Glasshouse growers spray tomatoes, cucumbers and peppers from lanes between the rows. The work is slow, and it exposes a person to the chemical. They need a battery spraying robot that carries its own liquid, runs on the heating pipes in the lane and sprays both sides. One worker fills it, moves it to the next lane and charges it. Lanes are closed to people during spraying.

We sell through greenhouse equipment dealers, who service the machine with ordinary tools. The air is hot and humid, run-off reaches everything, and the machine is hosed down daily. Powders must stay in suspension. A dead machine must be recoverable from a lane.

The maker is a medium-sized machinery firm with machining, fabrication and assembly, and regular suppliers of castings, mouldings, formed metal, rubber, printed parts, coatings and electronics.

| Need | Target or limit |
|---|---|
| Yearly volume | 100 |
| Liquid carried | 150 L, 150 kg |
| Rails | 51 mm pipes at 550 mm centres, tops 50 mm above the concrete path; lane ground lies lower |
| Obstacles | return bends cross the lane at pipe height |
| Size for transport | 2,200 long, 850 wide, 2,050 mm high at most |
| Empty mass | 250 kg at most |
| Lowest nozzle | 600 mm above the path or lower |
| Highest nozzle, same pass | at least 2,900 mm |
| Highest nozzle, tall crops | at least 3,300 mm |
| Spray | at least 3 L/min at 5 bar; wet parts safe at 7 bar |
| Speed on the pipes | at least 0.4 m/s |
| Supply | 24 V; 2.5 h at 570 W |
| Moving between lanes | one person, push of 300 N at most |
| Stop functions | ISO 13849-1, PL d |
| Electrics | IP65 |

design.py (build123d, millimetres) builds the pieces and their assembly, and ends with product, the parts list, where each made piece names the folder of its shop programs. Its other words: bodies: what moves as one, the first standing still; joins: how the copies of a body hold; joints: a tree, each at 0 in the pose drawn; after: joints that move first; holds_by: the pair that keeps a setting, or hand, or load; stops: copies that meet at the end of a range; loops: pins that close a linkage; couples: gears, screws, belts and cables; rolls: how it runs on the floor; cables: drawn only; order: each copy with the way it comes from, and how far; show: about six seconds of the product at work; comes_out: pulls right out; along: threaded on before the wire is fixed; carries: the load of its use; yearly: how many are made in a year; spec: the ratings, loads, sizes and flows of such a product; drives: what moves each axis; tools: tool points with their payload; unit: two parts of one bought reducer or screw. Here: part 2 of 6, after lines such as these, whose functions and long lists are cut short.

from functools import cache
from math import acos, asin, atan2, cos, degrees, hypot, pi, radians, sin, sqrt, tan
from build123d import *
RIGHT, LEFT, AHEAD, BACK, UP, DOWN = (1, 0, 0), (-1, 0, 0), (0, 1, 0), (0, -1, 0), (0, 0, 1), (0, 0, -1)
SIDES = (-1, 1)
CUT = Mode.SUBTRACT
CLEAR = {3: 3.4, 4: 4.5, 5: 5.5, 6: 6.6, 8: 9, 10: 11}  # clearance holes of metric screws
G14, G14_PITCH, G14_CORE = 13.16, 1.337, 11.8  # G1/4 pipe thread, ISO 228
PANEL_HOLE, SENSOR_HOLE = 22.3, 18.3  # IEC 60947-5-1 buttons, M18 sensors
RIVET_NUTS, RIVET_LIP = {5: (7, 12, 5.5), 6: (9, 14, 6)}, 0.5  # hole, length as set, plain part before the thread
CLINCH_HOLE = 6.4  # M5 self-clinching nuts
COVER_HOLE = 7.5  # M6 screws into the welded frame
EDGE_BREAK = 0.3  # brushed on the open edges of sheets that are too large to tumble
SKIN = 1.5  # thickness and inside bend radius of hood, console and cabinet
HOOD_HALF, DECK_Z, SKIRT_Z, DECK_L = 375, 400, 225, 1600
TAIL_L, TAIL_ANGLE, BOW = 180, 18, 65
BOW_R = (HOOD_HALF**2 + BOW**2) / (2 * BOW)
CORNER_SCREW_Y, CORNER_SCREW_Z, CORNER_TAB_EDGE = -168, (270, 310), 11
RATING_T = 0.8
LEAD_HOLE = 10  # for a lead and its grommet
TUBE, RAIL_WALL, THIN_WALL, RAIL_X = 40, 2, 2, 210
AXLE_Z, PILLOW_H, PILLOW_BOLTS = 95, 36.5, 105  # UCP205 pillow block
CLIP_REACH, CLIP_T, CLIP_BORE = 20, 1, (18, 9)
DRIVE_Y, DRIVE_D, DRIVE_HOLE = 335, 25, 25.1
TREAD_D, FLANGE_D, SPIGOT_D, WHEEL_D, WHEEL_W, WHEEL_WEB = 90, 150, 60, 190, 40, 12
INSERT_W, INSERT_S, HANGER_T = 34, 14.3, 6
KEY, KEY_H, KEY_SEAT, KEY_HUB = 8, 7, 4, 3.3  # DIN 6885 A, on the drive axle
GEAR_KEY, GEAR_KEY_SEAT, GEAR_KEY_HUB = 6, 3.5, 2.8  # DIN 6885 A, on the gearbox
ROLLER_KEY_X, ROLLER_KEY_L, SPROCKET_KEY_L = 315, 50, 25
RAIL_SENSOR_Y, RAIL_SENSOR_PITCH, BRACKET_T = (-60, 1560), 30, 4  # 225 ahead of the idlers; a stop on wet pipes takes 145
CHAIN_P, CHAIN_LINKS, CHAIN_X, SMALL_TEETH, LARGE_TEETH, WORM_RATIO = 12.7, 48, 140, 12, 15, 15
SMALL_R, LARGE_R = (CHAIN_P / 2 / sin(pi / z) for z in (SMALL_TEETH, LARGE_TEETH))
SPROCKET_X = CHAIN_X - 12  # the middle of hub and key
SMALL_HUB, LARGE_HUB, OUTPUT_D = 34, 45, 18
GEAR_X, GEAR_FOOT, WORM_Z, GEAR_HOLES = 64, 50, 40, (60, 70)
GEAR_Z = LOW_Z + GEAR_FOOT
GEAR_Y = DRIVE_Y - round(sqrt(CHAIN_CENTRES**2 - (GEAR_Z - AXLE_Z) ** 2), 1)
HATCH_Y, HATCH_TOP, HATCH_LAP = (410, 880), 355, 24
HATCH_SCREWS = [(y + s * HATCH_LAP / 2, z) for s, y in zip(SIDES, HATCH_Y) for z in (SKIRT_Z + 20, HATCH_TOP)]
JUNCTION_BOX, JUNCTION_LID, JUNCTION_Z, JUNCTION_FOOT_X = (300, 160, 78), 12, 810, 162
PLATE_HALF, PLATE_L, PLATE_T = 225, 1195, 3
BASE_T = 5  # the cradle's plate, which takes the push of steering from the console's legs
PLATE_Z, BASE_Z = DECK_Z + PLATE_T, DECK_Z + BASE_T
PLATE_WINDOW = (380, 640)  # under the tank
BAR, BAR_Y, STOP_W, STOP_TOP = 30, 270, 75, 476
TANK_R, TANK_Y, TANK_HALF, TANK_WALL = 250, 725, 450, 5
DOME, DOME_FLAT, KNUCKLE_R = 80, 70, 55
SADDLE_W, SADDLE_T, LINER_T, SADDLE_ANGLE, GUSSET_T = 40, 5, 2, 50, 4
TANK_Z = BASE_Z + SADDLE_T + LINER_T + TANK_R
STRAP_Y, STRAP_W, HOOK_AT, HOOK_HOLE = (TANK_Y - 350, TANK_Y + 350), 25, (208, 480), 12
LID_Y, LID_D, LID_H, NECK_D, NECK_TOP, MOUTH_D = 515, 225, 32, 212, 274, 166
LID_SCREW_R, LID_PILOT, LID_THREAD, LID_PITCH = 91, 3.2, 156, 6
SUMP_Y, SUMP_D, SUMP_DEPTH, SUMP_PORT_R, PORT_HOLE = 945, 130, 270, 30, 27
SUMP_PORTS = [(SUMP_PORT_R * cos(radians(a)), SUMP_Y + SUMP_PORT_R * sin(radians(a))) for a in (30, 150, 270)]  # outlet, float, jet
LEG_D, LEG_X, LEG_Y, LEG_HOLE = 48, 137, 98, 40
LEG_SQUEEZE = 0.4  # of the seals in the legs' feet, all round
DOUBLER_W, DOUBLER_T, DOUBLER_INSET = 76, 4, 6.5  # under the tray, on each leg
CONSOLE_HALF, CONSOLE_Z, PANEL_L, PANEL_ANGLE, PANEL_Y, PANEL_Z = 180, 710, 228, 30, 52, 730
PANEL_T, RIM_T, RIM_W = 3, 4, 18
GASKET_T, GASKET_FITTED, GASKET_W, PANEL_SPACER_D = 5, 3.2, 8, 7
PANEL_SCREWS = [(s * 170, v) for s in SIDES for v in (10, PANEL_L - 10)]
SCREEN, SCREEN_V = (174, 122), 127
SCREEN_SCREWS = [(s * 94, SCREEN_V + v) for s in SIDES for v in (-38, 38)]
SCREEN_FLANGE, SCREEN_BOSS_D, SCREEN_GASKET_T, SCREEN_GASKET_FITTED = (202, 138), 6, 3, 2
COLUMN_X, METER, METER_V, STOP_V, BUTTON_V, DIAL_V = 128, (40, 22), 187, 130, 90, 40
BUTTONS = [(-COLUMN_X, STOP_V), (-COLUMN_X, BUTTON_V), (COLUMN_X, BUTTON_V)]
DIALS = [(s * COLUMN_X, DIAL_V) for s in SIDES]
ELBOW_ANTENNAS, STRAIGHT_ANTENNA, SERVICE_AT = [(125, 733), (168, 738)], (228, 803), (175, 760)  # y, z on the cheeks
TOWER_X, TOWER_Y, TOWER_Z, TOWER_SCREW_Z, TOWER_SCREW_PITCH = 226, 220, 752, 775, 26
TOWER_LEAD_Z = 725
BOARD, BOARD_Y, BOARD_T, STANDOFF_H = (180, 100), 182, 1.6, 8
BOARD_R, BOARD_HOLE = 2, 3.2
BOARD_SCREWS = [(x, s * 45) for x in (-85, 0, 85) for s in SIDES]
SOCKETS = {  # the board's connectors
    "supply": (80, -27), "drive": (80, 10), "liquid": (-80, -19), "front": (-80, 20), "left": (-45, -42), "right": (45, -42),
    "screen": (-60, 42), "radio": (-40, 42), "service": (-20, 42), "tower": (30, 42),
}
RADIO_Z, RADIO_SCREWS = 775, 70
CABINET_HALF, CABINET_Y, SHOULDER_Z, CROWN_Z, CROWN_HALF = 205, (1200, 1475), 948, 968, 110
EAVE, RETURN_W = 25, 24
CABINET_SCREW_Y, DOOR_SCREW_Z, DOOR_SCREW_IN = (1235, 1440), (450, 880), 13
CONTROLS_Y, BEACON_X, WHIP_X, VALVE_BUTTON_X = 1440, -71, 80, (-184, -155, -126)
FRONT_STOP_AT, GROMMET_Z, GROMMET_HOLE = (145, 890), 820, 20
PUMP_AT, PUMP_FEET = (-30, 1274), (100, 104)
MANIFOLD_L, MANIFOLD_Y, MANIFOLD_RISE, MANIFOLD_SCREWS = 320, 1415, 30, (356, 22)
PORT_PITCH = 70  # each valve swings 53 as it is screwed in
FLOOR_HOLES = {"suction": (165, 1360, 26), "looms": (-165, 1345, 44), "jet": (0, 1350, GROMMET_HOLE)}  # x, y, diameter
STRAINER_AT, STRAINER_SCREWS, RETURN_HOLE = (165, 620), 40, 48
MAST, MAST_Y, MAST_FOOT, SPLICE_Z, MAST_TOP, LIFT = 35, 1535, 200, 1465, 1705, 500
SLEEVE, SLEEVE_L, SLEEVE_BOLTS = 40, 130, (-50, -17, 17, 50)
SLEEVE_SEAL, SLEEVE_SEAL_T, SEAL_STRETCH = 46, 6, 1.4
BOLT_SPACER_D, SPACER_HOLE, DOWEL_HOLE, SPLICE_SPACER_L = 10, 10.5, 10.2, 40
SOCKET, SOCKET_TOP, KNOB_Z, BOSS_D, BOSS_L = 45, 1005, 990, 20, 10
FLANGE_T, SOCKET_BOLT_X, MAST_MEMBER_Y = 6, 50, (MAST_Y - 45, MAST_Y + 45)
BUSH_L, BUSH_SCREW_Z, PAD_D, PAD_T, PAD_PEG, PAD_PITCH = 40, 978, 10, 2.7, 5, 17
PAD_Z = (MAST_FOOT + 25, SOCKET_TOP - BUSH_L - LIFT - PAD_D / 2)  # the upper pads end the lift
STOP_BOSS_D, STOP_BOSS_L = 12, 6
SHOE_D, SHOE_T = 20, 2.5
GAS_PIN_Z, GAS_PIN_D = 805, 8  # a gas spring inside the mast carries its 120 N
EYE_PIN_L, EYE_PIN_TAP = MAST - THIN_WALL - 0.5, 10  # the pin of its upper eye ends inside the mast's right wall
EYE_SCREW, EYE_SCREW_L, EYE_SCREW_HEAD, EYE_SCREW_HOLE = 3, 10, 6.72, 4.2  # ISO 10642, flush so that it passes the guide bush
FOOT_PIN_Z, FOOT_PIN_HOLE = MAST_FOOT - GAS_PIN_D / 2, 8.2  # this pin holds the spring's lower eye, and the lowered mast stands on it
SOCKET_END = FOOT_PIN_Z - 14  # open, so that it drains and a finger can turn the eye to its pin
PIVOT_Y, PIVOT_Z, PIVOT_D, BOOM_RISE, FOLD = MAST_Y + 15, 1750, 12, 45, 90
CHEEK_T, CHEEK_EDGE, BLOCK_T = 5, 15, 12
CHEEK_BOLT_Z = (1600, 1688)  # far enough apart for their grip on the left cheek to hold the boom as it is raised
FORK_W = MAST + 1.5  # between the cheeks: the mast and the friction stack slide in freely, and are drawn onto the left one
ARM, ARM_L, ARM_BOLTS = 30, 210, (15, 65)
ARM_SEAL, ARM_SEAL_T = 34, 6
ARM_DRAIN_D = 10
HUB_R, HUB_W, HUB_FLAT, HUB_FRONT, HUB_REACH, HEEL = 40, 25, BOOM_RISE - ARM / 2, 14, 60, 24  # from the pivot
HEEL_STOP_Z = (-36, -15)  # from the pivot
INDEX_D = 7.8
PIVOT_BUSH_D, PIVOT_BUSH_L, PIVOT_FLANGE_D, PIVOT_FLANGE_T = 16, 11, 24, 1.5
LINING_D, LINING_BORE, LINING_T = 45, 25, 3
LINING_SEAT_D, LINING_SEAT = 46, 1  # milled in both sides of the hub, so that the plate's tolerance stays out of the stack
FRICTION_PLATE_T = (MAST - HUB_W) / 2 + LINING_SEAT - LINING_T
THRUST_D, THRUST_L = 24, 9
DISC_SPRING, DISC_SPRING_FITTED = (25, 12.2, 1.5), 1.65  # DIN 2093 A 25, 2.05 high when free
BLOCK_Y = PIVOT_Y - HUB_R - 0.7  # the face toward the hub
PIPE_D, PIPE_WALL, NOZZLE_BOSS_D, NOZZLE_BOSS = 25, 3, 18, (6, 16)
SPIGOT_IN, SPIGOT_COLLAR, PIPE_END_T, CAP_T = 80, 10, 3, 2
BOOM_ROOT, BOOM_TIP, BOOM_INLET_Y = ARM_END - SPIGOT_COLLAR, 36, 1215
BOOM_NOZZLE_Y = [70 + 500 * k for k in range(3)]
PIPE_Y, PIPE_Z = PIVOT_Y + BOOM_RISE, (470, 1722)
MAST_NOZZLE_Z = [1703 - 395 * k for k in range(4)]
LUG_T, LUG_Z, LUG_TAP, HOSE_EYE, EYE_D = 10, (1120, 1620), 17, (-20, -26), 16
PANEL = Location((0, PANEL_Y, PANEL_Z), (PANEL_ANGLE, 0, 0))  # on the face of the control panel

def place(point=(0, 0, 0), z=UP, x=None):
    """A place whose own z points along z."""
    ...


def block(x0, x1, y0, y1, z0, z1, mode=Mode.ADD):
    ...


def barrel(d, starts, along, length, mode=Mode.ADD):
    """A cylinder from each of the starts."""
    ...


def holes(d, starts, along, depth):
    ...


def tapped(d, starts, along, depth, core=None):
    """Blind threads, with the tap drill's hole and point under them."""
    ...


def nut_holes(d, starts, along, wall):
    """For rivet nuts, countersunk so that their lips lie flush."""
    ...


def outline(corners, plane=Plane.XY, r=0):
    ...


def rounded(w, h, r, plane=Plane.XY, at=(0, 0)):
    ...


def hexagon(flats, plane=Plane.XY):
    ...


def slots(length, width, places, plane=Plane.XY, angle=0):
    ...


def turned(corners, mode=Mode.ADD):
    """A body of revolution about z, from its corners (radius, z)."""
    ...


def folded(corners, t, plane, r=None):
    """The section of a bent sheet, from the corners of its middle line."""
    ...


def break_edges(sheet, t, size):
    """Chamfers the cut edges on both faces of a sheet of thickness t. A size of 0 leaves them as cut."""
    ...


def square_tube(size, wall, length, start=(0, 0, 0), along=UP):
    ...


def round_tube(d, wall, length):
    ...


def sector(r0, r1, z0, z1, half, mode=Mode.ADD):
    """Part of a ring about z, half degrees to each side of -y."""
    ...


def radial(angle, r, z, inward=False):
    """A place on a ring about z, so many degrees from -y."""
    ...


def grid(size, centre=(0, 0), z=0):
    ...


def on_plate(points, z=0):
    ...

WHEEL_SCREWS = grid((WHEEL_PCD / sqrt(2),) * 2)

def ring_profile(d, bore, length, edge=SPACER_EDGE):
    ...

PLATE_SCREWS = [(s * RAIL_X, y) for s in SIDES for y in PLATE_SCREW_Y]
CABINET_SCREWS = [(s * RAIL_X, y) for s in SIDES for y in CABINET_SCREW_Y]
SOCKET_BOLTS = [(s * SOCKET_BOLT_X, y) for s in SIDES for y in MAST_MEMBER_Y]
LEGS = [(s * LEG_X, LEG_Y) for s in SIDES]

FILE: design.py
def make_corner_tab():
    """Welded inside each end of the tail's band; the skirt is screwed to it."""
    root = BOW_R - TAIL_L - BOW - sqrt((BOW_R - SKIN) ** 2 - (HOOD_HALF - SKIN) ** 2)
    low, high = CORNER_SCREW_Z
    with BuildPart() as tab:
        block(root, CORNER_SCREW_Y + CORNER_TAB_EDGE, low - CORNER_TAB_EDGE, high + CORNER_TAB_EDGE, 0, BRACKET_T)
        fillet(tab.edges().filter_by(Axis.Z).group_by(Axis.X)[-1], 5)
        holes(5, [(CORNER_SCREW_Y, z, 0) for z in CORNER_SCREW_Z], UP, BRACKET_T)
    return tab.part


def make_rating_plate():
    with BuildPart() as plate:
        extrude(rounded(112, 58, 2), RATING_T)
    return plate.part


# Cradle and tank


def make_base_plate(edge=EDGE_BREAK):
    with BuildPart() as plate:
        extrude(rounded(2 * PLATE_HALF, PLATE_L, 3, at=(0, PLATE_L / 2)), BASE_T)
        extrude(rounded(*PLATE_WINDOW, 60, at=(0, TANK_Y)), BASE_T, mode=CUT)
        break_edges(plate, BASE_T, edge)
        holes(COVER_HOLE, on_plate(PLATE_SCREWS), UP, BASE_T)
        holes(LEG_HOLE, on_plate(LEGS), UP, BASE_T)
    return plate.part


def make_battery_hatch(edge=EDGE_BREAK):
    height = HATCH_TOP + HATCH_LAP - SKIRT_Z
    with BuildPart() as hatch:
        extrude(rounded(HATCH_Y[1] - HATCH_Y[0] + 2 * HATCH_LAP, height, 6, at=(sum(HATCH_Y) / 2, SKIRT_Z + height / 2)), SKIN)
        break_edges(hatch, SKIN, edge)
        holes(CLEAR[5] + 0.5, on_plate(HATCH_SCREWS), UP, SKIN)
    return hatch.part


def make_cradle_bar():
    with BuildPart() as bar:
        square_tube(BAR, THIN_WALL, 2 * PLATE_HALF - 8, (4 - PLATE_HALF, 0, 0), RIGHT)
    return bar.part


def dome_arcs():
    """Crown radius, and the angle at which crown and knuckle meet."""
    across, along = TANK_R - KNUCKLE_R - DOME_FLAT, DOME - KNUCKLE_R
    between = (across**2 + along**2) / (2 * along)
    return between + KNUCKLE_R, asin(across / between)


def make_tank_stop():
    crown, _ = dome_arcs()
    tip = TANK_Y - TANK_HALF + crown - sqrt(crown**2 - (TANK_Z - STOP_TOP - DOME_FLAT) ** 2) - 1 - BAR_Y
    top = STOP_TOP - BASE_Z - BAR - PLATE_T / 2
    with BuildPart() as stop:
        extrude(folded([(-9, 0), (-9, top), (round(tip), top)], PLATE_T, Plane.YZ), STOP_W / 2, both=True)
    return stop.part


def make_saddle_band():
    with BuildPart() as band:
        sector(TANK_R + LINER_T, TANK_R + LINER_T + SADDLE_T, -SADDLE_W / 2, SADDLE_W / 2, SADDLE_ANGLE)
    return band.part


def make_saddle_liner():
    with BuildPart() as liner:
        sector(TANK_R, TANK_R + LINER_T, -SADDLE_W / 2, SADDLE_W / 2, SADDLE_ANGLE - 1)
    return liner.part


def make_saddle_gusset():
    r = TANK_Z - BASE_Z
    top = r * (1 - cos(radians(SADDLE_ANGLE)))
    with BuildPart() as gusset:
        with BuildSketch():
            Polygon((70, 0), (PLATE_HALF - 4, 0), (PLATE_HALF - 1, top - 20), (PLATE_HALF - 1, top - 8), (PLATE_HALF - 9, top), (70, top), align=None)
            with Locations((0, r)):
                Circle(r, mode=CUT)
        extrude(amount=GUSSET_T)
        holes(HOOK_HOLE, [(HOOK_AT[0], HOOK_AT[1] - BASE_Z, 0)], UP, GUSSET_T)
    return gusset.part


@cache
def tank_body(inset):
    """The tank, solid, so far inside its outer face: barrel with dished ends, filler neck and sump."""
    crown, a = dome_arcs()
    on_crown = lambda t, s: (DOME_FLAT + (crown - inset) * sin(t), s * (TANK_HALF - crown + (crown - inset) * cos(t)))
    on_knuckle = lambda t, s: (TANK_R - KNUCKLE_R + (KNUCKLE_R - inset) * sin(t), s * (TANK_HALF - DOME + (KNUCKLE_R - inset) * cos(t)))
    with BuildPart() as body:
        with BuildSketch():
            with BuildLine():
                for s in SIDES:
                    Line((0, s * (TANK_HALF - inset)), on_crown(0, s))
                    ThreePointArc(*(on_crown(t, s) for t in (0, a / 2, a)))
                    ThreePointArc(*(on_knuckle(t, s) for t in (a, (a + pi / 2) / 2, pi / 2)))
                Line(*(on_knuckle(pi / 2, s) for s in SIDES))
                Line(*((0, s * (TANK_HALF - inset)) for s in SIDES))
            make_face()
        revolve(axis=Axis.Y)
        for d, y, way, height in ((NECK_D, LID_Y, UP, NECK_TOP), (SUMP_D, SUMP_Y, DOWN, SUMP_DEPTH)):
            barrel(d - 2 * inset, [(0, y - TANK_Y, 0)], way, height - inset)
            near = lambda e: abs(hypot(e.position_at(0.3).X, e.position_at(0.3).Y - y + TANK_Y) - d / 2 + inset) < 0.01 and e.position_at(0.3).Z * way[2] > 0
            fillet([e for e in body.edges() if near(e) and e.geom_type == GeomType.BSPLINE], 6 + inset)
            fillet([e for e in body.edges() if near(e) and e.geom_type == GeomType.CIRCLE], 9 - inset)
    return body.part


LID_SCREWS = [(LID_SCREW_R * cos(k * pi / 3), LID_SCREW_R * sin(k * pi / 3)) for k in range(6)]


def make_tank():
    outer, inner = tank_body(0), tank_body(TANK_WALL)
    with BuildPart() as tank:
        add(outer)
        add(inner, mode=CUT)
        holes(MOUTH_D, [(0, LID_Y - TANK_Y, NECK_TOP)], DOWN, 2 * TANK_WALL)
        holes(LID_PILOT, [(x, y + LID_Y - TANK_Y, NECK_TOP) for x, y in LID_SCREWS], DOWN, TANK_WALL + 0.5)
        holes(PORT_HOLE, [(x, y - TANK_Y, -SUMP_DEPTH) for x, y in SUMP_PORTS], UP, 2 * TANK_WALL)
        holes(PORT_HOLE, [(0, TANK_HALF, 0)], BACK, 2 * TANK_WALL)
    return tank.part


# Console

RIM_UNDER = PANEL_T + GASKET_FITTED + RIM_T
CONSOLE_Y = tuple(round((PANEL * Pos(0, v, -RIM_UNDER)).position.Y, 1) for v in (0, PANEL_L))


def under_rim(y):
    a = radians(PANEL_ANGLE)
    return PANEL_Z + (y - PANEL_Y) * tan(a) - RIM_UNDER / cos(a)


def make_console_leg():
    with BuildPart() as leg:
        round_tube(LEG_D, THIN_WALL, CONSOLE_Z - DOUBLER_T - BASE_Z)
    return leg.part


def leg_seal(*leads):
    """A rubber plug for the base plate's hole under a leg, with a hole for each lead (x, y, diameter). Its slits are drawn closed."""
    r = LEG_HOLE / 2
    with BuildPart() as seal:
        turned([(0, -3), (r + 1.5, -3), (r + 1.5, 0), (r + LEG_SQUEEZE, 0), (r + LEG_SQUEEZE, BASE_T), (r + 1, BASE_T), (r - 1, BASE_T + 3), (0, BASE_T + 3)])
        for x, y, d in leads:
            holes(d + 0.2, [(x, y, -3)], UP, BASE_T + 6)
    return seal.part


def make_left_leg_seal():
    return leg_seal((6, -6, 6), (-6, -6, 8))  # liquid and front looms


def make_right_leg_seal():
    return leg_seal((-6, -6, 7), (2, 10, 8), (11, -4, 5))  # supply, drive loom and stop button


def make_console_doubler():
    """Welded all round, it takes the push of steering from the console's walls to the leg, past the thin floor."""
    y0, y1 = CONSOLE_Y
    with BuildPart() as doubler:
        extrude(rounded(DOUBLER_W, y1 - y0 - 2 * DOUBLER_INSET, 10, at=(0, (y0 + y1) / 2 - LEG_Y)), DOUBLER_T)
        holes(LEG_HOLE, [(0, 0, 0)], UP, DOUBLER_T)
    return doubler.part


def make_console_tray(edge=EDGE_BREAK):
    (y0, y1), t = CONSOLE_Y, SKIN / 2
    path = [(y0 + t, under_rim(y0) - CONSOLE_Z), (y0 + t, t), (y1 - t, t), (y1 - t, under_rim(y1 - SKIN) - CONSOLE_Z)]
    with BuildPart() as tray:
        extrude(folded(path, SKIN, Plane.YZ), CONSOLE_HALF - SKIN, both=True)
        break_edges(tray, SKIN, edge)
        holes(LEG_HOLE, on_plate(LEGS), UP, SKIN)
        holes(4.2, [(x, BOARD_Y + y, 0) for x, y in BOARD_SCREWS], UP, SKIN)
        holes(CLEAR[4], [(s * RADIO_SCREWS / 2, y1, RADIO_Z - CONSOLE_Z) for s in SIDES], BACK, SKIN)
    return tray.part


def console_cheek():
    y0, y1 = CONSOLE_Y
    extrude(outline([(y0, CONSOLE_Z), (y1, CONSOLE_Z), (y1, under_rim(y1)), (y0, under_rim(y0))]), SKIN)


def make_left_cheek():
    with BuildPart() as cheek:
        console_cheek()
        holes(6.5, on_plate([STRAIGHT_ANTENNA]), UP, SKIN)
        holes(SENSOR_HOLE, on_plate([SERVICE_AT]), UP, SKIN)
    return cheek.part


def make_right_cheek():
    with BuildPart() as cheek:
        console_cheek()
        holes(6.5, on_plate(ELBOW_ANTENNAS), UP, SKIN)
        holes(CLINCH_HOLE, [(TOWER_Y + s * TOWER_SCREW_PITCH / 2, TOWER_SCREW_Z, 0) for s in SIDES], UP, SKIN)
        holes(LEAD_HOLE, [(TOWER_Y, TOWER_LEAD_Z, 0)], UP, SKIN)
    return cheek.part


def make_console_rim():
    with BuildPart() as rim:
        extrude(rounded(2 * CONSOLE_HALF, PANEL_L, 2, at=(0, PANEL_L / 2)), RIM_T)
        extrude(rounded(2 * (CONSOLE_HALF - RIM_W), PANEL_L - 2 * RIM_W, 6, at=(0, PANEL_L / 2)), RIM_T, mode=CUT)
        holes(4, on_plate(PANEL_SCREWS), UP, RIM_T)
    return rim.part


def make_panel_gasket():
    """Narrow, so that four screws can squeeze it; it closes round each screw's spacer."""
    x, v, corner = CONSOLE_HALF - GASKET_W, PANEL_L / 2 - GASKET_W, 20
    half = [(x - corner, -v), (x, corner - v), (x, v - corner), (x - corner, v)]
    window = [(a, PANEL_L / 2 + b) for a, b in half + [(-a, -b) for a, b in half]]
    with BuildPart() as gasket:
        extrude(rounded(2 * CONSOLE_HALF, PANEL_L, 2, at=(0, PANEL_L / 2)), GASKET_T)
        extrude(outline(window, r=6), GASKET_T, mode=CUT)
        holes(PANEL_SPACER_D, on_plate(PANEL_SCREWS), UP, GASKET_T)
    return gasket.part


SCREEN_BOSSES = [(x, v - SCREEN_V, 0) for x, v in SCREEN_SCREWS]


def make_screen_gasket():
    with BuildPart() as gasket:
        extrude(rounded(*SCREEN_FLANGE, 4), SCREEN_GASKET_T)
        extrude(rounded(*SCREEN, 2), SCREEN_GASKET_T, mode=CUT)
        holes(SCREEN_BOSS_D, SCREEN_BOSSES, UP, SCREEN_GASKET_T)
    return gasket.part


def make_control_panel(edge=EDGE_BREAK):
    with BuildPart() as panel:
        extrude(rounded(2 * CONSOLE_HALF, PANEL_L, 2, at=(0, PANEL_L / 2)), PANEL_T)
        break_edges(panel, PANEL_T, edge)
        extrude(rounded(SCREEN[0] + 0.6, SCREEN[1] + 0.6, 2, at=(0, SCREEN_V)), PANEL_T, mode=CUT)
        for s in SIDES:
            extrude(rounded(*METER, 0.5, at=(s * COLUMN_X, METER_V)), PANEL_T, mode=CUT)
        holes(CLEAR[4], on_plate(PANEL_SCREWS), UP, PANEL_T)
        holes(CLEAR[3], on_plate(SCREEN_SCREWS), UP, PANEL_T)
        holes(PANEL_HOLE, on_plate([*BUTTONS, *DIALS, (COLUMN_X, STOP_V)]), UP, PANEL_T)
    return panel.part


def make_tower_bracket():
    reach, rise, t = TOWER_X - CONSOLE_HALF, TOWER_SCREW_Z - TOWER_Z, PLATE_T
    with BuildPart() as bracket:
        extrude(folded([(t / 2, rise + 10), (t / 2, -t / 2), (reach + 18, -t / 2)], t, Plane.XZ), 22, both=True)
        holes(CLEAR[5], [(0, s * TOWER_SCREW_PITCH / 2, rise) for s in SIDES], RIGHT, t)
        holes(SENSOR_HOLE, [(reach, 0, 0)], DOWN, t)
    return bracket.part


def make_control_board():
    with BuildPart() as board:
        extrude(rounded(*BOARD, BOARD_R), BOARD_T)
        holes(BOARD_HOLE, on_plate(BOARD_SCREWS), UP, BOARD_T)
        holes(3, [(SOCKETS["front"][0] - 5.8, SOCKETS["front"][1] + s * 8.35, 0) for s in SIDES], UP, BOARD_T)  # pegs of the Micro-Fit header
    return board.part


# Cabinet

PUMP_SCREWS = grid(PUMP_FEET, PUMP_AT)
MANIFOLD_BOLTS = grid(MANIFOLD_SCREWS, (0, MANIFOLD_Y))
PORT_X = [k * PORT_PITCH for k in range(-2, 3)]  # boom valve, jet valve, relief valve, gauge, mast valve
SIDE_PORT_X = [s * 1.5 * PORT_PITCH for s in SIDES]  # pressure sensor, feed
WALL_HALF = CABINET_HALF - SKIN
CABINET_L = CABINET_Y[1] - CABINET_Y[0]


def make_cabinet_floor(edge=EDGE_BREAK):
    with BuildPart() as floor:
        extrude(rounded(2 * PLATE_HALF, CABINET_L + 6, 3, at=(0, sum(CABINET_Y) / 2)), PLATE_T)
        break_edges(floor, PLATE_T, edge)
        holes(COVER_HOLE, on_plate(CABINET_SCREWS), UP, PLATE_T)
        nut_holes(5, [(x, y, PLATE_T) for x, y, _ in PUMP_SCREWS + MANIFOLD_BOLTS], DOWN, PLATE_T)
        for x, y, d in FLOOR_HOLES.values():
            holes(d, [(x, y, 0)], UP, PLATE_T)
    return floor.part


def cabinet_wall():
    """An end wall, with its outside at y = 0 and returns toward +y for the doors."""
    x, t = WALL_HALF - SKIN / 2, SKIN / 2
    shoulder, crown, step = SHOULDER_Z - SKIN, CROWN_Z - SKIN, CROWN_HALF - SKIN
    extrude(folded([(-x, RETURN_W), (-x, t), (x, t), (x, RETURN_W)], SKIN, Plane.XY.offset(PLATE_Z)), shoulder - 6 - PLATE_Z, dir=UP)
    half = [(WALL_HALF - 2 * SKIN, shoulder - 6), (WALL_HALF - 2 * SKIN, shoulder), (step, shoulder), (step, crown - 2), (step - 2, crown)]
    extrude(outline(half + [(-u, v) for u, v in reversed(half)], Plane.XZ), SKIN, dir=AHEAD)
    holes(CLINCH_HOLE, [(-WALL_HALF, DOOR_SCREW_IN, z) for z in DOOR_SCREW_Z], RIGHT, 2 * WALL_HALF)


def make_cabinet_rear():
    with BuildPart() as wall:
        cabinet_wall()
        holes(RETURN_HOLE, [(0, 0, TANK_Z)], AHEAD, SKIN)
        holes(CLEAR[4], [(s * JUNCTION_FOOT_X, 0, JUNCTION_Z) for s in SIDES], AHEAD, SKIN)
        holes(CLEAR[5], [(STRAINER_AT[0] + s * STRAINER_SCREWS / 2, 0, STRAINER_AT[1]) for s in SIDES], AHEAD, SKIN)
    return wall.part


def make_cabinet_front():
    with BuildPart() as wall:
        cabinet_wall()
        holes(GROMMET_HOLE, [(x, 0, GROMMET_Z) for x in (PORT_X[0], PORT_X[-1])], AHEAD, SKIN)
        holes(PANEL_HOLE, [(-FRONT_STOP_AT[0], 0, FRONT_STOP_AT[1])], AHEAD, SKIN)
    return wall.part


def make_cabinet_top(edge=EDGE_BREAK):
    t = SKIN / 2
    half = [(CABINET_HALF - t, SHOULDER_Z - EAVE), (CABINET_HALF - t, SHOULDER_Z - t), (CROWN_HALF - t, SHOULDER_Z - t), (CROWN_HALF - t, CROWN_Z - t)]
    y = CONTROLS_Y - CABINET_Y[0]
    with BuildPart() as top:
        extrude(folded(half + [(-x, z) for x, z in reversed(half)], SKIN, Plane.XZ), CABINET_L, dir=AHEAD)
        break_edges(top, SKIN, edge)
        holes(PANEL_HOLE, [(x, y, CROWN_Z) for x in (BEACON_X, WHIP_X)], DOWN, SKIN)
        holes(SENSOR_HOLE, [(x, y, SHOULDER_Z) for x in VALVE_BUTTON_X], DOWN, SKIN)
    return top.part


def make_cabinet_door(edge=EDGE_BREAK):
    z0, z1 = PLATE_Z + 8, SHOULDER_Z - EAVE - 2
    with BuildPart() as door:
        extrude(rounded(CABINET_L, z1 - z0, 3, at=(0, (z0 + z1) / 2)), SKIN)
        extrude(slots(70, 6, [(s * 45, 480 + 16 * k) for s in SIDES for k in range(5)]), SKIN, mode=CUT)  # air for the pump
        break_edges(door, SKIN, edge)
        holes(CLEAR[5] + 0.5, [(s * (CABINET_L / 2 - DOOR_SCREW_IN), z, 0) for s in SIDES for z in DOOR_SCREW_Z], UP, SKIN)
    return door.part


def make_manifold():
    """A pipe along z, with its upper ports toward +y and its rear ones toward -x."""
    with BuildPart() as manifold:
        wet_pipe(MANIFOLD_L, [MANIFOLD_L / 2 + x for x in PORT_X])
        holes(NOZZLE_BOSS_D, [(0, 0, MANIFOLD_L / 2 + x) for x in SIDE_PORT_X], LEFT, PIPE_D)
    return manifold.part


def make_manifold_foot():
    """Its upright closes the end of the manifold."""
    t, end, screw_x = PLATE_T, MANIFOLD_L / 2, MANIFOLD_SCREWS[0] / 2
    with BuildPart() as foot:
        extrude(folded([(end + t / 2, MANIFOLD_RISE + 17), (end + t / 2, t / 2), (screw_x + 10, t / 2)], t, Plane.XZ), 20, both=True)
        holes(CLEAR[5], [(screw_x, s * MANIFOLD_SCREWS[1] / 2, 0) for s in SIDES], UP, t)
    return foot.part


# Mast

PAD_SEATS = [place(Vector(way) * MAST / 2 + Vector(0, 0, z), way) * Pos(s * PAD_PITCH / 2, 0, 0)
             for z in PAD_Z for way in (BACK, RIGHT, AHEAD, LEFT) for s in SIDES]


def make_socket_tube():
    with BuildPart() as tube:
        square_tube(SOCKET, THIN_WALL, SOCKET_TOP - SOCKET_END, (0, 0, SOCKET_END))
        holes(CLEAR[10], [(0, -SOCKET / 2, KNOB_Z)], AHEAD, THIN_WALL)
        cross_holes(CLEAR[5], SOCKET, [BUSH_SCREW_Z])
        cross_holes(FOOT_PIN_HOLE, SOCKET, [FOOT_PIN_Z])
    return tube.part


def make_socket_flange():
    with BuildPart() as flange:
        extrude(rounded(2 * SOCKET_BOLT_X + 30, 114, 8), FLANGE_T)
        extrude(rounded(SOCKET + 0.4, SOCKET + 0.4, 3.5, at=(0, 0.2)), FLANGE_T, mode=CUT)  # the jig pushes the tube against one side
        holes(CLEAR[10], [(x, y - MAST_Y, 0) for x, y in SOCKET_BOLTS], UP, FLANGE_T)
    return flange.part


def boss_profile(d, length):
    return [(d / 2, 0), (d / 2, length - 0.5), (d / 2 - 0.5, length)]


CLAMP_BOSS, STOP_BOSS = boss_profile(BOSS_D, BOSS_L), boss_profile(STOP_BOSS_D, STOP_BOSS_L)


def make_clamp_boss():
    with BuildPart() as boss:
        turned(CLAMP_BOSS + [(5, BOSS_L), (5, 0)])
    return boss.part


def make_stop_boss():
    """Its screw pins the guide bush, which ends the lift."""
    with BuildPart() as boss:
        turned(STOP_BOSS + [(2.5, STOP_BOSS_L), (2.5, 0)])
    return boss.part


def make_guide_bush():
    with BuildPart() as bush:
        extrude(rounded(SOCKET - 4.4, SOCKET - 4.4, 2.5), -BUSH_L)
        chamfer(bush.edges().group_by(Axis.Z)[0], 0.6)
        extrude(rounded(SOCKET, SOCKET, 4), 4)
        extrude(rounded(MAST + 0.8, MAST + 0.8, 3.5), BUSH_L, both=True, mode=CUT)
        block(-3, 3, SOCKET / 2 - THIN_WALL - 1, SOCKET / 2, -BUSH_L, 0, CUT)  # clears the socket's weld seam
        holes(SHOE_D + 0.8, [(0, -SOCKET / 2, KNOB_Z - SOCKET_TOP)], AHEAD, SOCKET / 2)
        holes(CLEAR[5], [(-SOCKET / 2, 0, BUSH_SCREW_Z - SOCKET_TOP)], RIGHT, SOCKET)
    return bush.part


def make_clamp_shoe():
    """It lies in the bush, and spreads the knob's force so that the mast is neither dented nor scored."""
    with BuildPart() as shoe:
        barrel(SHOE_D, [(0, 0, 0)], UP, SHOE_T)
    return shoe.part


PEG_R = PAD_PEG / 2 + 0.03  # holds the pad until the socket shuts it in
PAD = [(0, -4), (PEG_R - 0.5, -4), (PEG_R, -3.2), (PEG_R, 0), (PAD_D / 2, 0), (PAD_D / 2, PAD_T - 0.5), (PAD_D / 2 - 0.5, PAD_T), (0, PAD_T)]


def make_guide_pad():
    with BuildPart() as pad:
        turned(PAD)
    return pad.part


def cross_holes(d, size, heights, along=RIGHT):
    holes(d, [Vector(along) * (-size / 2) + Vector(0, 0, z) for z in heights], along, size)


def spaced_holes(size, heights, side, entry=SPACER_HOLE):
    """The bolt's head bears through a spacer, which enters from this side, on the far wall."""
    cross_holes(CLEAR[6], size, heights, side)
    holes(entry, [Vector(side) * size / 2 + Vector(0, 0, z) for z in heights], -Vector(side), THIN_WALL)


def make_lower_mast():
    with BuildPart() as tube:
        square_tube(MAST, THIN_WALL, SPLICE_Z - MAST_FOOT, (0, 0, MAST_FOOT))
        with Locations(PAD_SEATS):
            Cylinder(PAD_PEG / 2, 2 * THIN_WALL, mode=CUT)
        holes(GAS_PIN_D, [(MAST / 2, 0, GAS_PIN_Z)], LEFT, THIN_WALL)
        with Locations(place((-MAST / 2, 0, GAS_PIN_Z), LEFT)):
            CounterSinkHole(EYE_SCREW_HOLE / 2, EYE_SCREW_HEAD / 2, THIN_WALL, 90)
        spaced_holes(MAST, [SPLICE_Z + z for z in SLEEVE_BOLTS[:2]], RIGHT)
        spaced_holes(MAST, LUG_Z[:1], BACK)
    return tube.part


EYE_PIN_R = GAS_PIN_D / 2 - 0.02
EYE_PIN = [(0, EYE_SCREW_HOLE / 2), (EYE_SCREW_HOLE / 2, 0), (EYE_PIN_R - 0.5, 0), (EYE_PIN_R, 0.5), (EYE_PIN_R, EYE_PIN_L), (0, EYE_PIN_L)]


def make_eye_pin():
    """It slides through the mast's right wall and the gas spring's eye, and its screw draws it against the left wall."""
    with BuildPart() as pin:
        turned(EYE_PIN)
        tapped(EYE_SCREW, [(0, 0, 0)], UP, EYE_PIN_TAP)
    return pin.part


def make_mast_sleeve():
    with BuildPart() as sleeve:
        square_tube(SLEEVE, THIN_WALL, SLEEVE_L, (0, 0, -SLEEVE_L / 2))
        spaced_holes(SLEEVE, SLEEVE_BOLTS, RIGHT)
    return sleeve.part


def make_sleeve_seal():
    """Stretched over the upper mast, it sheds the run-off past the sleeve's open top."""
    with BuildPart() as seal:
        extrude(rounded(SLEEVE_SEAL, SLEEVE_SEAL, 7), SLEEVE_SEAL_T)
        extrude(rounded(MAST - SEAL_STRETCH, MAST - SEAL_STRETCH, 2 * THIN_WALL - SEAL_STRETCH / 2), SLEEVE_SEAL_T, mode=CUT)
    return seal.part


def make_upper_mast():
    with BuildPart() as tube:
        square_tube(MAST, THIN_WALL, MAST_TOP - SPLICE_Z, (0, 0, SPLICE_Z))
        spaced_holes(MAST, CHEEK_BOLT_Z, RIGHT, DOWEL_HOLE)  # the upper spacer also dowels the knuckle's right cheek
        spaced_holes(MAST, [SPLICE_Z + z for z in SLEEVE_BOLTS[2:]], RIGHT)
        spaced_holes(MAST, LUG_Z[1:], BACK)
    return tube.part


def knuckle_cheek(bore, bolt_hole, bolts):
    """About the pivot."""
    rear, foot, r, mast = BLOCK_Y - BLOCK_T - PIVOT_Y, bolts[0] - CHEEK_EDGE - PIVOT_Z, HUB_FLAT - 2, MAST_Y - PIVOT_Y
    with BuildSketch() as sketch:
        with BuildLine():
            Polyline((0, r), (rear, r), (rear, -30), (mast - MAST / 2, -60), (mast - MAST / 2, foot), (mast + MAST / 2, foot),
                     (mast + MAST / 2, -70), (HUB_FLAT, HEEL_STOP_Z[0] - 3), (HUB_FLAT, HEEL_STOP_Z[1] + 3), (r, 0))
            RadiusArc((r, 0), (0, r), -r)
        make_face()
    extrude(sketch.sketch, CHEEK_T)
    holes(bore, [(0, 0, 0)], UP, CHEEK_T)
    holes(bolt_hole, [(mast, z - PIVOT_Z, 0) for z in bolts], UP, CHEEK_T)


def make_knuckle_cheek():
    with BuildPart() as cheek:
        knuckle_cheek(PIVOT_D, CLEAR[6], CHEEK_BOLT_Z)
    return cheek.part


def make_thrust_cheek():
    with BuildPart() as cheek:
        knuckle_cheek(THRUST_D, DOWEL_HOLE, CHEEK_BOLT_Z[1:])
    return cheek.part


THRUST_SLEEVE = ring_profile(THRUST_D - 0.06, PIVOT_D, THRUST_L)


def make_thrust_sleeve():
    """It slides in the right cheek, and passes the disc springs' force to the friction plate."""
    with BuildPart() as sleeve:
        turned(THRUST_SLEEVE)
    return sleeve.part


def make_friction_plate():
    """About the pivot. Its straight edge lies against the lock block, which keeps it from turning."""
    r, rear = LINING_D / 2, BLOCK_Y - PIVOT_Y + 0.2
    with BuildPart() as plate:
        with BuildSketch():
            Polygon((rear, -r), (0, -r), (0, r), (rear, r), align=None)
            Circle(r)
        extrude(amount=FRICTION_PLATE_T)
        holes(PIVOT_D + 0.3, [(0, 0, 0)], UP, FRICTION_PLATE_T)
    return plate.part


def make_lock_block():
    """It carries the boom's lock knob, and the folded boom rests on its top."""
    with BuildPart() as lock:
        block(-MAST / 2, FORK_W - MAST / 2, -26, HUB_FLAT, 0, BLOCK_T)
        holes(10, [(0, 0, 0)], UP, BLOCK_T)
    return lock.part


def make_heel_stop():
    # the upright boom leans on it
    with BuildPart() as stop:
        block(-MAST / 2, FORK_W - MAST / 2, *HEEL_STOP_Z, 0, BLOCK_T)
    return stop.part


# Boom and wet pipes

INDEX_DEPTH, SHANK, SHANK_L = 8, 24, 20

def make_boom_hub():
    """Solid plate: a quadrant for the lock, a heel, and a shank that the arm is welded over."""
    top, shank = HUB_FLAT + ARM, (BOOM_RISE - SHANK / 2, BOOM_RISE + SHANK / 2)
    on_rim = lambda v: sqrt(HUB_R**2 - v**2)
    upper, lower = (-on_rim(HUB_FLAT), HUB_FLAT), (HUB_FRONT, -on_rim(HUB_FRONT))
    with BuildPart() as hub:
        with BuildSketch() as sketch:
            with BuildLine():
                Polyline(lower, (HUB_FRONT, HUB_FLAT), (HEEL, HUB_FLAT), (HEEL, top), (-HUB_REACH, top), (-HUB_REACH, shank[1]),
                         (-HUB_REACH - SHANK_L, shank[1]), (-HUB_REACH - SHANK_L, shank[0]), (-HUB_REACH, shank[0]), (-HUB_REACH, HUB_FLAT), upper)
                ThreePointArc(upper, (-HUB_R, 0), lower)
            make_face()
            fillet([v for v in sketch.vertices() if v.X > 0 and abs(v.Y - HUB_FLAT) > 1], 6)
            chamfer(sketch.vertices().group_by(Axis.X)[0], 1)
        extrude(amount=HUB_W)
        holes(PIVOT_BUSH_D, [(0, 0, 0)], UP, HUB_W)
        holes(LINING_SEAT_D, [(0, 0, 0), (0, 0, HUB_W - LINING_SEAT)], UP, LINING_SEAT)
        r = INDEX_D / 2
        lock_hole = turned([(0, 0), (r, 0), (r, INDEX_DEPTH), (0, INDEX_DEPTH + 0.6 * r)], Mode.PRIVATE)
        with Locations([place(Vector(way) * -HUB_R + Vector(0, 0, HUB_W / 2), way) for way in (RIGHT, AHEAD)]):  # folded and upright
            add(lock_hole, mode=CUT)
    return hub.part


BUSH_R, BUSH_BORE = PIVOT_BUSH_D / 2 + 0.04, PIVOT_D + 0.2  # the bore closes by the press
PIVOT_BUSH = [(BUSH_R - 0.5, -PIVOT_BUSH_L), (BUSH_R, 0.8 - PIVOT_BUSH_L), (BUSH_R, 0), (PIVOT_FLANGE_D / 2, 0),
              (PIVOT_FLANGE_D / 2, PIVOT_FLANGE_T - 0.5), (PIVOT_FLANGE_D / 2 - 0.5, PIVOT_FLANGE_T)]


def make_pivot_bush():
    with BuildPart() as bush:
        turned(PIVOT_BUSH + [(BUSH_BORE / 2, PIVOT_FLANGE_T), (BUSH_BORE / 2, -PIVOT_BUSH_L)])
    return bush.part


def make_boom_arm():
    with BuildPart() as arm:
        square_tube(ARM, THIN_WALL, ARM_L)
        cross_holes(CLEAR[6], ARM, ARM_BOLTS)
        cross_holes(ARM_DRAIN_D, ARM, [ARM_L - SHANK_L])  # level with the end of the hub's shank, so that the upright arm drains
    return arm.part


PLUG_R = PIPE_D / 2 - PIPE_WALL - 0.15
SPIGOT_R = 25.4 / 2  # one inch bright bar
SPIGOT = [(0, -SPIGOT_COLLAR - 15), (PLUG_R - 1, -SPIGOT_COLLAR - 15), (PLUG_R, -SPIGOT_COLLAR - 14), (PLUG_R, -SPIGOT_COLLAR),
          (SPIGOT_R, -SPIGOT_COLLAR), (SPIGOT_R, SPIGOT_IN - 1), (SPIGOT_R - 1, SPIGOT_IN), (0, SPIGOT_IN)]


def make_boom_spigot():
    with BuildPart() as spigot:
        turned(SPIGOT)
        cross_holes(CLEAR[6], ARM, ARM_BOLTS)
    return spigot.part


def make_arm_seal():
    """Stretched over the spigot, it keeps the nozzles' run-off out of the arm."""
    with BuildPart() as seal:
        extrude(rounded(ARM_SEAL, ARM_SEAL, 6), ARM_SEAL_T)
        holes(2 * SPIGOT_R - SEAL_STRETCH, [(0, 0, 0)], UP, ARM_SEAL_T)
    return seal.part


def wet_pipe(length, outlets):
    round_tube(PIPE_D, PIPE_WALL, length)
    holes(NOZZLE_BOSS_D, [(0, 0, z) for z in outlets], AHEAD, PIPE_D)


def make_boom_pipe():
    with BuildPart() as pipe:
        wet_pipe(BOOM_ROOT - BOOM_TIP, [BOOM_ROOT - y for y in (BOOM_INLET_Y, *BOOM_NOZZLE_Y)])
    return pipe.part


def make_spray_pipe():
    with BuildPart() as pipe:
        wet_pipe(PIPE_Z[1] - PIPE_Z[0], [z - PIPE_Z[0] for z in MAST_NOZZLE_Z])
    return pipe.part


NOZZLE_BOSS_L = NOZZLE_BOSS[1] - NOZZLE_BOSS[0]
BOSS_R = NOZZLE_BOSS_D / 2 - 0.05
BOSS_OUTSIDE = [(BOSS_R, 0), (BOSS_R, NOZZLE_BOSS_L - 0.3), (BOSS_R - 0.3, NOZZLE_BOSS_L)]
PIPE_END = [(PLUG_R - 0.5, -8), (PLUG_R, -7.5), (PLUG_R, 0), (PIPE_D / 2, 0), (PIPE_D / 2, PIPE_END_T - 0.4), (PIPE_D / 2 - 0.4, PIPE_END_T)]


def make_nozzle_boss():
    with BuildPart() as boss:
        turned(BOSS_OUTSIDE + [(G14 / 2, NOZZLE_BOSS_L), (G14 / 2, 0)])
    return boss.part


def make_pipe_end():
    with BuildPart() as end:
        turned(PIPE_END + [(G14 / 2, PIPE_END_T), (G14 / 2, -8)])
    return end.part


def make_pipe_cap():
    with BuildPart() as cap:
        barrel(PIPE_D, [(0, 0, 0)], UP, CAP_T)
    return cap.part


LUG_REACH = PIPE_Y - MAST_Y - MAST / 2


def make_pipe_lug():
    """It holds the spray pipe off the mast, and the boom's hose runs through its eye."""
    with BuildPart() as lug:
        with BuildSketch():
            Polygon((-13, 0), (-13, -LUG_REACH), (13, -LUG_REACH), (13, 0), align=None)
            Circle(PIPE_D / 2 + 7.5)
            with Locations((HOSE_EYE[0] - 0.5, HOSE_EYE[1])):
                SlotCenterPoint((HOSE_EYE[0] / -3, 0), (0, 0), EYE_D + 15)
        extrude(amount=LUG_T)
        holes(PIPE_D + 0.4, [(0, 0, 0)], UP, LUG_T)
        holes(EYE_D, on_plate([HOSE_EYE]), UP, LUG_T)
        tapped(6, [(0, -LUG_REACH, LUG_T / 2)], AHEAD, LUG_TAP)
    return lug.part


# Bought: screws, nuts and bearings


CAP_HEADS = {3: 5.5, 4: 7, 5: 8.5, 6: 10, 8: 13, 10: 16}  # across
BUTTON_HEADS = {3: (5.7, 1.65, 2), 4: (7.6, 2.2, 2.5), 5: (9.5, 2.75, 3), 6: (10.5, 3.3, 4)}  # across, high, key


@cache
def screw(d, length, button=False):
    """ISO 4762 cap screw, or ISO 7380 button head."""
    if button:
        dome, rise, key = BUTTON_HEADS[d]
        head = [(dome / 2, 0), (dome / 2, 0.15 * rise), (0.42 * dome, 0.55 * rise), (0.29 * dome, rise), (0, rise)]
    else:
        cap, key = CAP_HEADS[d], round(0.8 * d)
        head = [(cap / 2, 0), (cap / 2, 0.9 * d), (0.45 * cap, d), (0, d)]
    with BuildPart() as part:
        turned([(0, -length), (0.39 * d, -length), (d / 2, 0.5 - length), (d / 2, 0), *head])
        extrude(hexagon(key, Plane.XY.offset(head[-1][1])), -0.55 * head[-1][1], mode=CUT)
    return part.part


@cache
def set_screw(length):
    with BuildPart() as part:
        turned([(0, 0), (3, 0), (3, 0.6 - length), (2.4, -length), (0, -length)])
        extrude(hexagon(3), -2, mode=CUT)
    return part.part


@cache
def nut(d, flats, height, collar=0):
    with BuildPart() as part:
        extrude(hexagon(flats), height)
        if collar:
            barrel(0.92 * flats, [(0, 0, height)], UP, collar)
        holes(d, [(0, 0, 0)], UP, height + collar)
    return part.part


def lock_nut(d):
    return nut(d, *{4: (7, 3.2, 1.8), 6: (10, 5.2, 1.8), 8: (13, 6.8, 2.4), 10: (16, 8.4, 3)}[d])


@cache
def ring(d, bore, height):
    with BuildPart() as part:
        round_tube(d, (d - bore) / 2, height)
    return part.part


def make_eye_screw():
    r, head = EYE_SCREW / 2, EYE_SCREW_HEAD / 2
    with BuildPart() as part:
        turned([(0, 0), (head, 0), (r, r - head), (r, 0.3 - EYE_SCREW_L), (r - 0.3, -EYE_SCREW_L), (0, -EYE_SCREW_L)])
        extrude(hexagon(2), -1.1, mode=CUT)
    return part.part


def make_clinch_nut():
    with BuildPart() as part:
        turned([(2.5, -0.9), (3.2, -0.9), (3.2, 0), (4.35, 0), (4.35, 2), (2.5, 2)])
    return part.part


@cache
def rivet_nut(d, wall):
    """As set in this wall."""
    hole, length, plain = RIVET_NUTS[d]
    r = hole / 2
    with BuildPart() as part:
        turned([(r + RIVET_LIP, 0), (r, -RIVET_LIP), (r, -wall), (r + 1.2, -wall), (r + 1.2, -wall - 1.4), (r, -wall - 2), (r, -length),
                (d / 2, -length), (d / 2, -plain), (r - 0.8, -plain), (r - 0.8, 0)])
    return part.part


def tapping_screw(length):
    with BuildPart() as part:
        turned([(0, -length), (0.4, -length), (2.1, 3.4 - length), (2.1, 0), (4, 0), (4, 2), (2.6, 3.5), (0, 3.5)])
        with Locations((0, 0, 3.5)), PolarLocations(0, 2, 0, 180):
            Box(4.4, 1, 3.6, mode=CUT)
    return part.part


CLIP_RISE = CLIP_T + CLIP_BORE[1] / 2


def make_cable_clip():
    loop = [(CLIP_REACH, CLIP_RISE)]
    with BuildPart() as clip:
        block(-6, CLIP_REACH, -6, 6, 0, 2 * CLIP_T)
        extrude(slots(*(size + 2 * CLIP_T for size in CLIP_BORE), loop, Plane.XZ), 6, both=True)
        extrude(slots(*CLIP_BORE, loop, Plane.XZ), 6, both=True, mode=CUT)
        holes(CLEAR[4], [(0, 0, 0)], UP, 2 * CLIP_T)
    return clip.part


SUCTION_HOSE_D, HOSE_CLIP_RISE = 16, 15


def make_hose_clip():
    with BuildPart() as clip:
        extrude(rounded(SUCTION_HOSE_D + 4, 22, 2, Plane.XZ, (0, 11)), 7, both=True)
        holes(SUCTION_HOSE_D, [(0, -7, HOSE_CLIP_RISE)], AHEAD, 14)
        block(-6.5, 6.5, -7, 7, HOSE_CLIP_RISE, 22, CUT)
        holes(9, [(0, 0, 2 * CLIP_T)], UP, HOSE_CLIP_RISE)
        holes(CLEAR[4], [(0, 0, 0)], UP, 2 * CLIP_T)
    return clip.part


SHOULDER_SCREWS = {8: (6, 11, 5.5), 10: (8, 13, 7), 12: (10, 16, 9)}  # thread, its length, and the head's height
SHOULDER_HEADS = {8: 13, 10: 16, 12: 18}  # across


def shoulder_screw(d, grip):
    """ISO 7379."""
    thread, length, head = SHOULDER_SCREWS[d]
    r, rim = d / 2 - 0.015, SHOULDER_HEADS[d] / 2
    with BuildPart() as part:
        turned([(0, head), (rim, head), (rim, 0), (r, 0), (r, -grip), (thread / 2, -grip), (thread / 2, -grip - length), (0, -grip - length)])
        extrude(hexagon(d / 2, Plane.XY.offset(head)), -5, mode=CUT)
    return part.part


def make_disc_spring():
    """As pressed, standing on its inner edge."""
    d, bore, t = DISC_SPRING
    with BuildPart() as spring:
        turned([(bore / 2, 0), (d / 2, DISC_SPRING_FITTED - t), (d / 2, DISC_SPRING_FITTED), (bore / 2, t)])
    return spring.part


KNOB_THREAD, DOG_L = 24, 6


def star_knob(*point):
    with BuildPart() as knob:
        turned([*point, (5, KNOB_THREAD), (9, KNOB_THREAD), (9, KNOB_THREAD + 6),
                (16, KNOB_THREAD + 9), (16, KNOB_THREAD + 16), (13, KNOB_THREAD + 18), (0, KNOB_THREAD + 18)])
        with Locations((0, 0, KNOB_THREAD + 12)), PolarLocations(18.5, 7):
            Cylinder(4.5, 14, mode=CUT)
    return knob.part


def make_clamp_knob():
    return star_knob((0, 0), (4.2, 0), (5, 0.8))


def make_lock_knob():
    """Its dog point enters a hole in the hub, and its shoulder then takes up the play."""
    return star_knob((0, -DOG_L), (2.7, -DOG_L), (3.5, 1.2 - DOG_L), (3.5, 0), (5, 0))


def parallel_key(width, height, length):
    with BuildPart() as key:
        extrude(slots(length, width, [(0, 0)]), height)
    return key.part


# Bought: running gear and drive

INSERT_D, PILLOW_BASE, INSERT_SCREW_Z = 34.6, 15, -15.5
INSERT_SCREWS = [radial(angle, DRIVE_D / 2, INSERT_SCREW_Z) for angle in (-60, 60)]


def make_pillow_block():
    with BuildPart() as housing:
        barrel(69, [(0, 0, -11.5)], UP, 23)
        block(-34.5, 34.5, 0, PILLOW_H, -11.5, 11.5)
        extrude(rounded(140, 38, 10, Plane.XZ.offset(-PILLOW_H)), PILLOW_BASE)
        holes(INSERT_D + 0.2, [(0, 0, -20)], UP, 40)
        holes(12, [(s * PILLOW_BOLTS / 2, PILLOW_H, 0) for s in SIDES], BACK, PILLOW_BASE)
    return housing.part


def make_pillow_insert():
    with BuildPart() as insert:
        barrel(INSERT_D, [(0, 0, INSERT_S)], DOWN, INSERT_W)
        holes(DRIVE_D, [(0, 0, INSERT_S)], DOWN, INSERT_W)
        with Locations(INSERT_SCREWS):
            Cylinder(3, 12, mode=CUT)
    return insert.part


def tube_plug(size, wall):
    # its ribs are drawn pressed flat
    with BuildPart() as plug:
        extrude(rounded(size, size, 2 * wall), 3)
        extrude(rounded(size - 2 * wall, size - 2 * wall, wall), -14)
        extrude(rounded(size - 2 * wall - 4, size - 2 * wall - 4, 1), -14, mode=CUT)
    return plug.part


RIM_R = WHEEL_D / 2 - 14


def make_wheel_centre():
    with BuildPart() as centre:
        turned([(SPIGOT_D / 2, 0), (RIM_R, 0), (RIM_R, WHEEL_W), (RIM_R - 6, WHEEL_W), (RIM_R - 10, WHEEL_WEB), (SPIGOT_D / 2, WHEEL_WEB)])
        holes(CLEAR[6], WHEEL_SCREWS, UP, WHEEL_WEB)
    return centre.part


def make_wheel_tyre():
    with BuildPart() as tyre:
        turned([(RIM_R, 0), (WHEEL_D / 2 - 3, 0), (WHEEL_D / 2, 3), (WHEEL_D / 2, WHEEL_W - 3), (WHEEL_D / 2 - 3, WHEEL_W), (RIM_R, WHEEL_W)])
    return tyre.part


def chain_pins():
    """The chain's pins (y, z) about the drive axle, and the angle of one pin on each sprocket."""
    gear = Vector(GEAR_Y - DRIVE_Y, GEAR_Z - AXLE_Z)
    toward, half = atan2(gear.Y, gear.X), acos((LARGE_R - SMALL_R) / gear.length)
    on = lambda centre, r, a: centre + Vector(r * cos(a), r * sin(a))
    large, small = lambda a: on(Vector(), LARGE_R, toward + a), lambda a: on(gear, SMALL_R, toward + a)
    strand = gear.length * sin(half) / CHAIN_P
    stretches = [
        (LARGE_TEETH * (pi - half) / pi, lambda t: large(half + t * 2 * (pi - half))),
        (strand, lambda t: large(-half) * (1 - t) + small(-half) * t),
        (SMALL_TEETH * half / pi, lambda t: small((2 * t - 1) * half)),
        (strand, lambda t: small(half) * (1 - t) + large(half) * t),
    ]
    pins, total = [], sum(links for links, _ in stretches)
    for k in range(CHAIN_LINKS):
        t = k * total / CHAIN_LINKS
        for links, point in stretches:
            if t < links:
                pins.append(point(t / links))
                break
            t -= links
    far = max(pins, key=lambda p: p.length) - gear
    return [(p.X, p.Y) for p in pins], degrees(toward + half), degrees(atan2(far.Y, far.X))


def make_chain():
    pins = chain_pins()[0]
    with BuildPart() as chain:
        barrel(8.5, [(-7.1, y, z) for y, z in pins], RIGHT, 14.2)
        for k, inside in enumerate((3.9, 5.6)):
            for s in SIDES:
                with BuildSketch(Plane.YZ.offset(s * inside)):
                    for a, b in list(zip(pins, pins[1:] + pins[:1]))[k::2]:
                        SlotCenterPoint(((a[0] + b[0]) / 2, (a[1] + b[1]) / 2), b, 11.4)
                extrude(amount=s * 1.6)
    return chain.part


SET_SCREW_X = -15


def sprocket(teeth, r, bore, hub, key, keyway, phase):
    """ISO 606 08B-1, with finished bore, keyway and set screw."""
    with BuildPart() as part:
        with BuildSketch(Plane.YZ):
            Circle(r * cos(pi / teeth) + 3.4)
            with PolarLocations(r, teeth, phase):
                Circle(4.3, mode=CUT)
                Polygon((-1.7, -3.95), (6, -7.6), (6, 7.6), (-1.7, 3.95), align=None, mode=CUT)
        extrude(amount=3.6, both=True)
        barrel(hub, [(0, 0, 0)], LEFT, 26)
        holes(bore + 0.02, [(4, 0, 0)], LEFT, 30)
        block(-26, 4, -key / 2, key / 2, 0, bore / 2 + keyway, CUT)
        holes(6, [(SET_SCREW_X, 0, 0)], UP, hub)
    return part.part


def make_large_sprocket():
    return sprocket(LARGE_TEETH, LARGE_R, DRIVE_D, LARGE_HUB, KEY, KEY_HUB, chain_pins()[1])


def make_small_sprocket():
    return sprocket(SMALL_TEETH, SMALL_R, OUTPUT_D, SMALL_HUB, GEAR_KEY, GEAR_KEY_HUB, chain_pins()[2])


MOTOR_Y, BRAKE_Y, ENCODER_Y, MOTOR_END = 70, 220, 262, 290  # from the output shaft
RELEASE_ARM = 94


def make_gearbox_housing():
    with BuildPart() as housing:
        extrude(rounded(100, 121.5, 8, Plane.YZ, (0, 60.75 - GEAR_FOOT)), 35.5, both=True)
        barrel(60, [(-39, 0, 0)], RIGHT, 78)
        barrel(56, [(0, 50, WORM_Z)], AHEAD, 12)
        barrel(90, [(0, 62, WORM_Z)], AHEAD, MOTOR_Y - 62)
        for x in range(-24, 25, 12):  # cooling ribs
            block(x - 3, x + 3, -40, 40, 66, 72, CUT)
        holes(61, [(-14, 0, 0)], RIGHT, 28)
        holes(25.1, [(-39, 0, 0)], RIGHT, 78)
        holes(22, [(0, MOTOR_Y, WORM_Z)], BACK, MOTOR_Y + 33)
        tapped(6, grid(GEAR_HOLES, z=-GEAR_FOOT), UP, 13)
    return housing.part


def make_worm_wheel():
    with BuildPart() as wheel:
        barrel(59, [(-13, 0, 0)], RIGHT, 26)
        barrel(25, [(-39, 0, 0)], RIGHT, 80)
        barrel(OUTPUT_D, [(0, 0, 0)], RIGHT, CHAIN_X - GEAR_X + 6)
        extrude(slots(SPROCKET_KEY_L, GEAR_KEY, [(SPROCKET_X - GEAR_X, 0)], Plane.XY.offset(OUTPUT_D / 2)), -GEAR_KEY_SEAT, mode=CUT)
    return wheel.part


def make_motor_stator():
    with BuildPart() as stator:
        barrel(86, [(0, MOTOR_Y, WORM_Z)], AHEAD, BRAKE_Y - MOTOR_Y)
        barrel(90, [(0, y, WORM_Z) for y in (MOTOR_Y, BRAKE_Y - 14)], AHEAD, 14)
        block(-18, 18, 160, 200, WORM_Z + 36, WORM_Z + 60)  # terminal box
        holes(58, [(0, MOTOR_Y + 20, WORM_Z)], AHEAD, 110)
        holes(12.1, [(0, MOTOR_Y, WORM_Z)], AHEAD, BRAKE_Y - MOTOR_Y)
    return stator.part
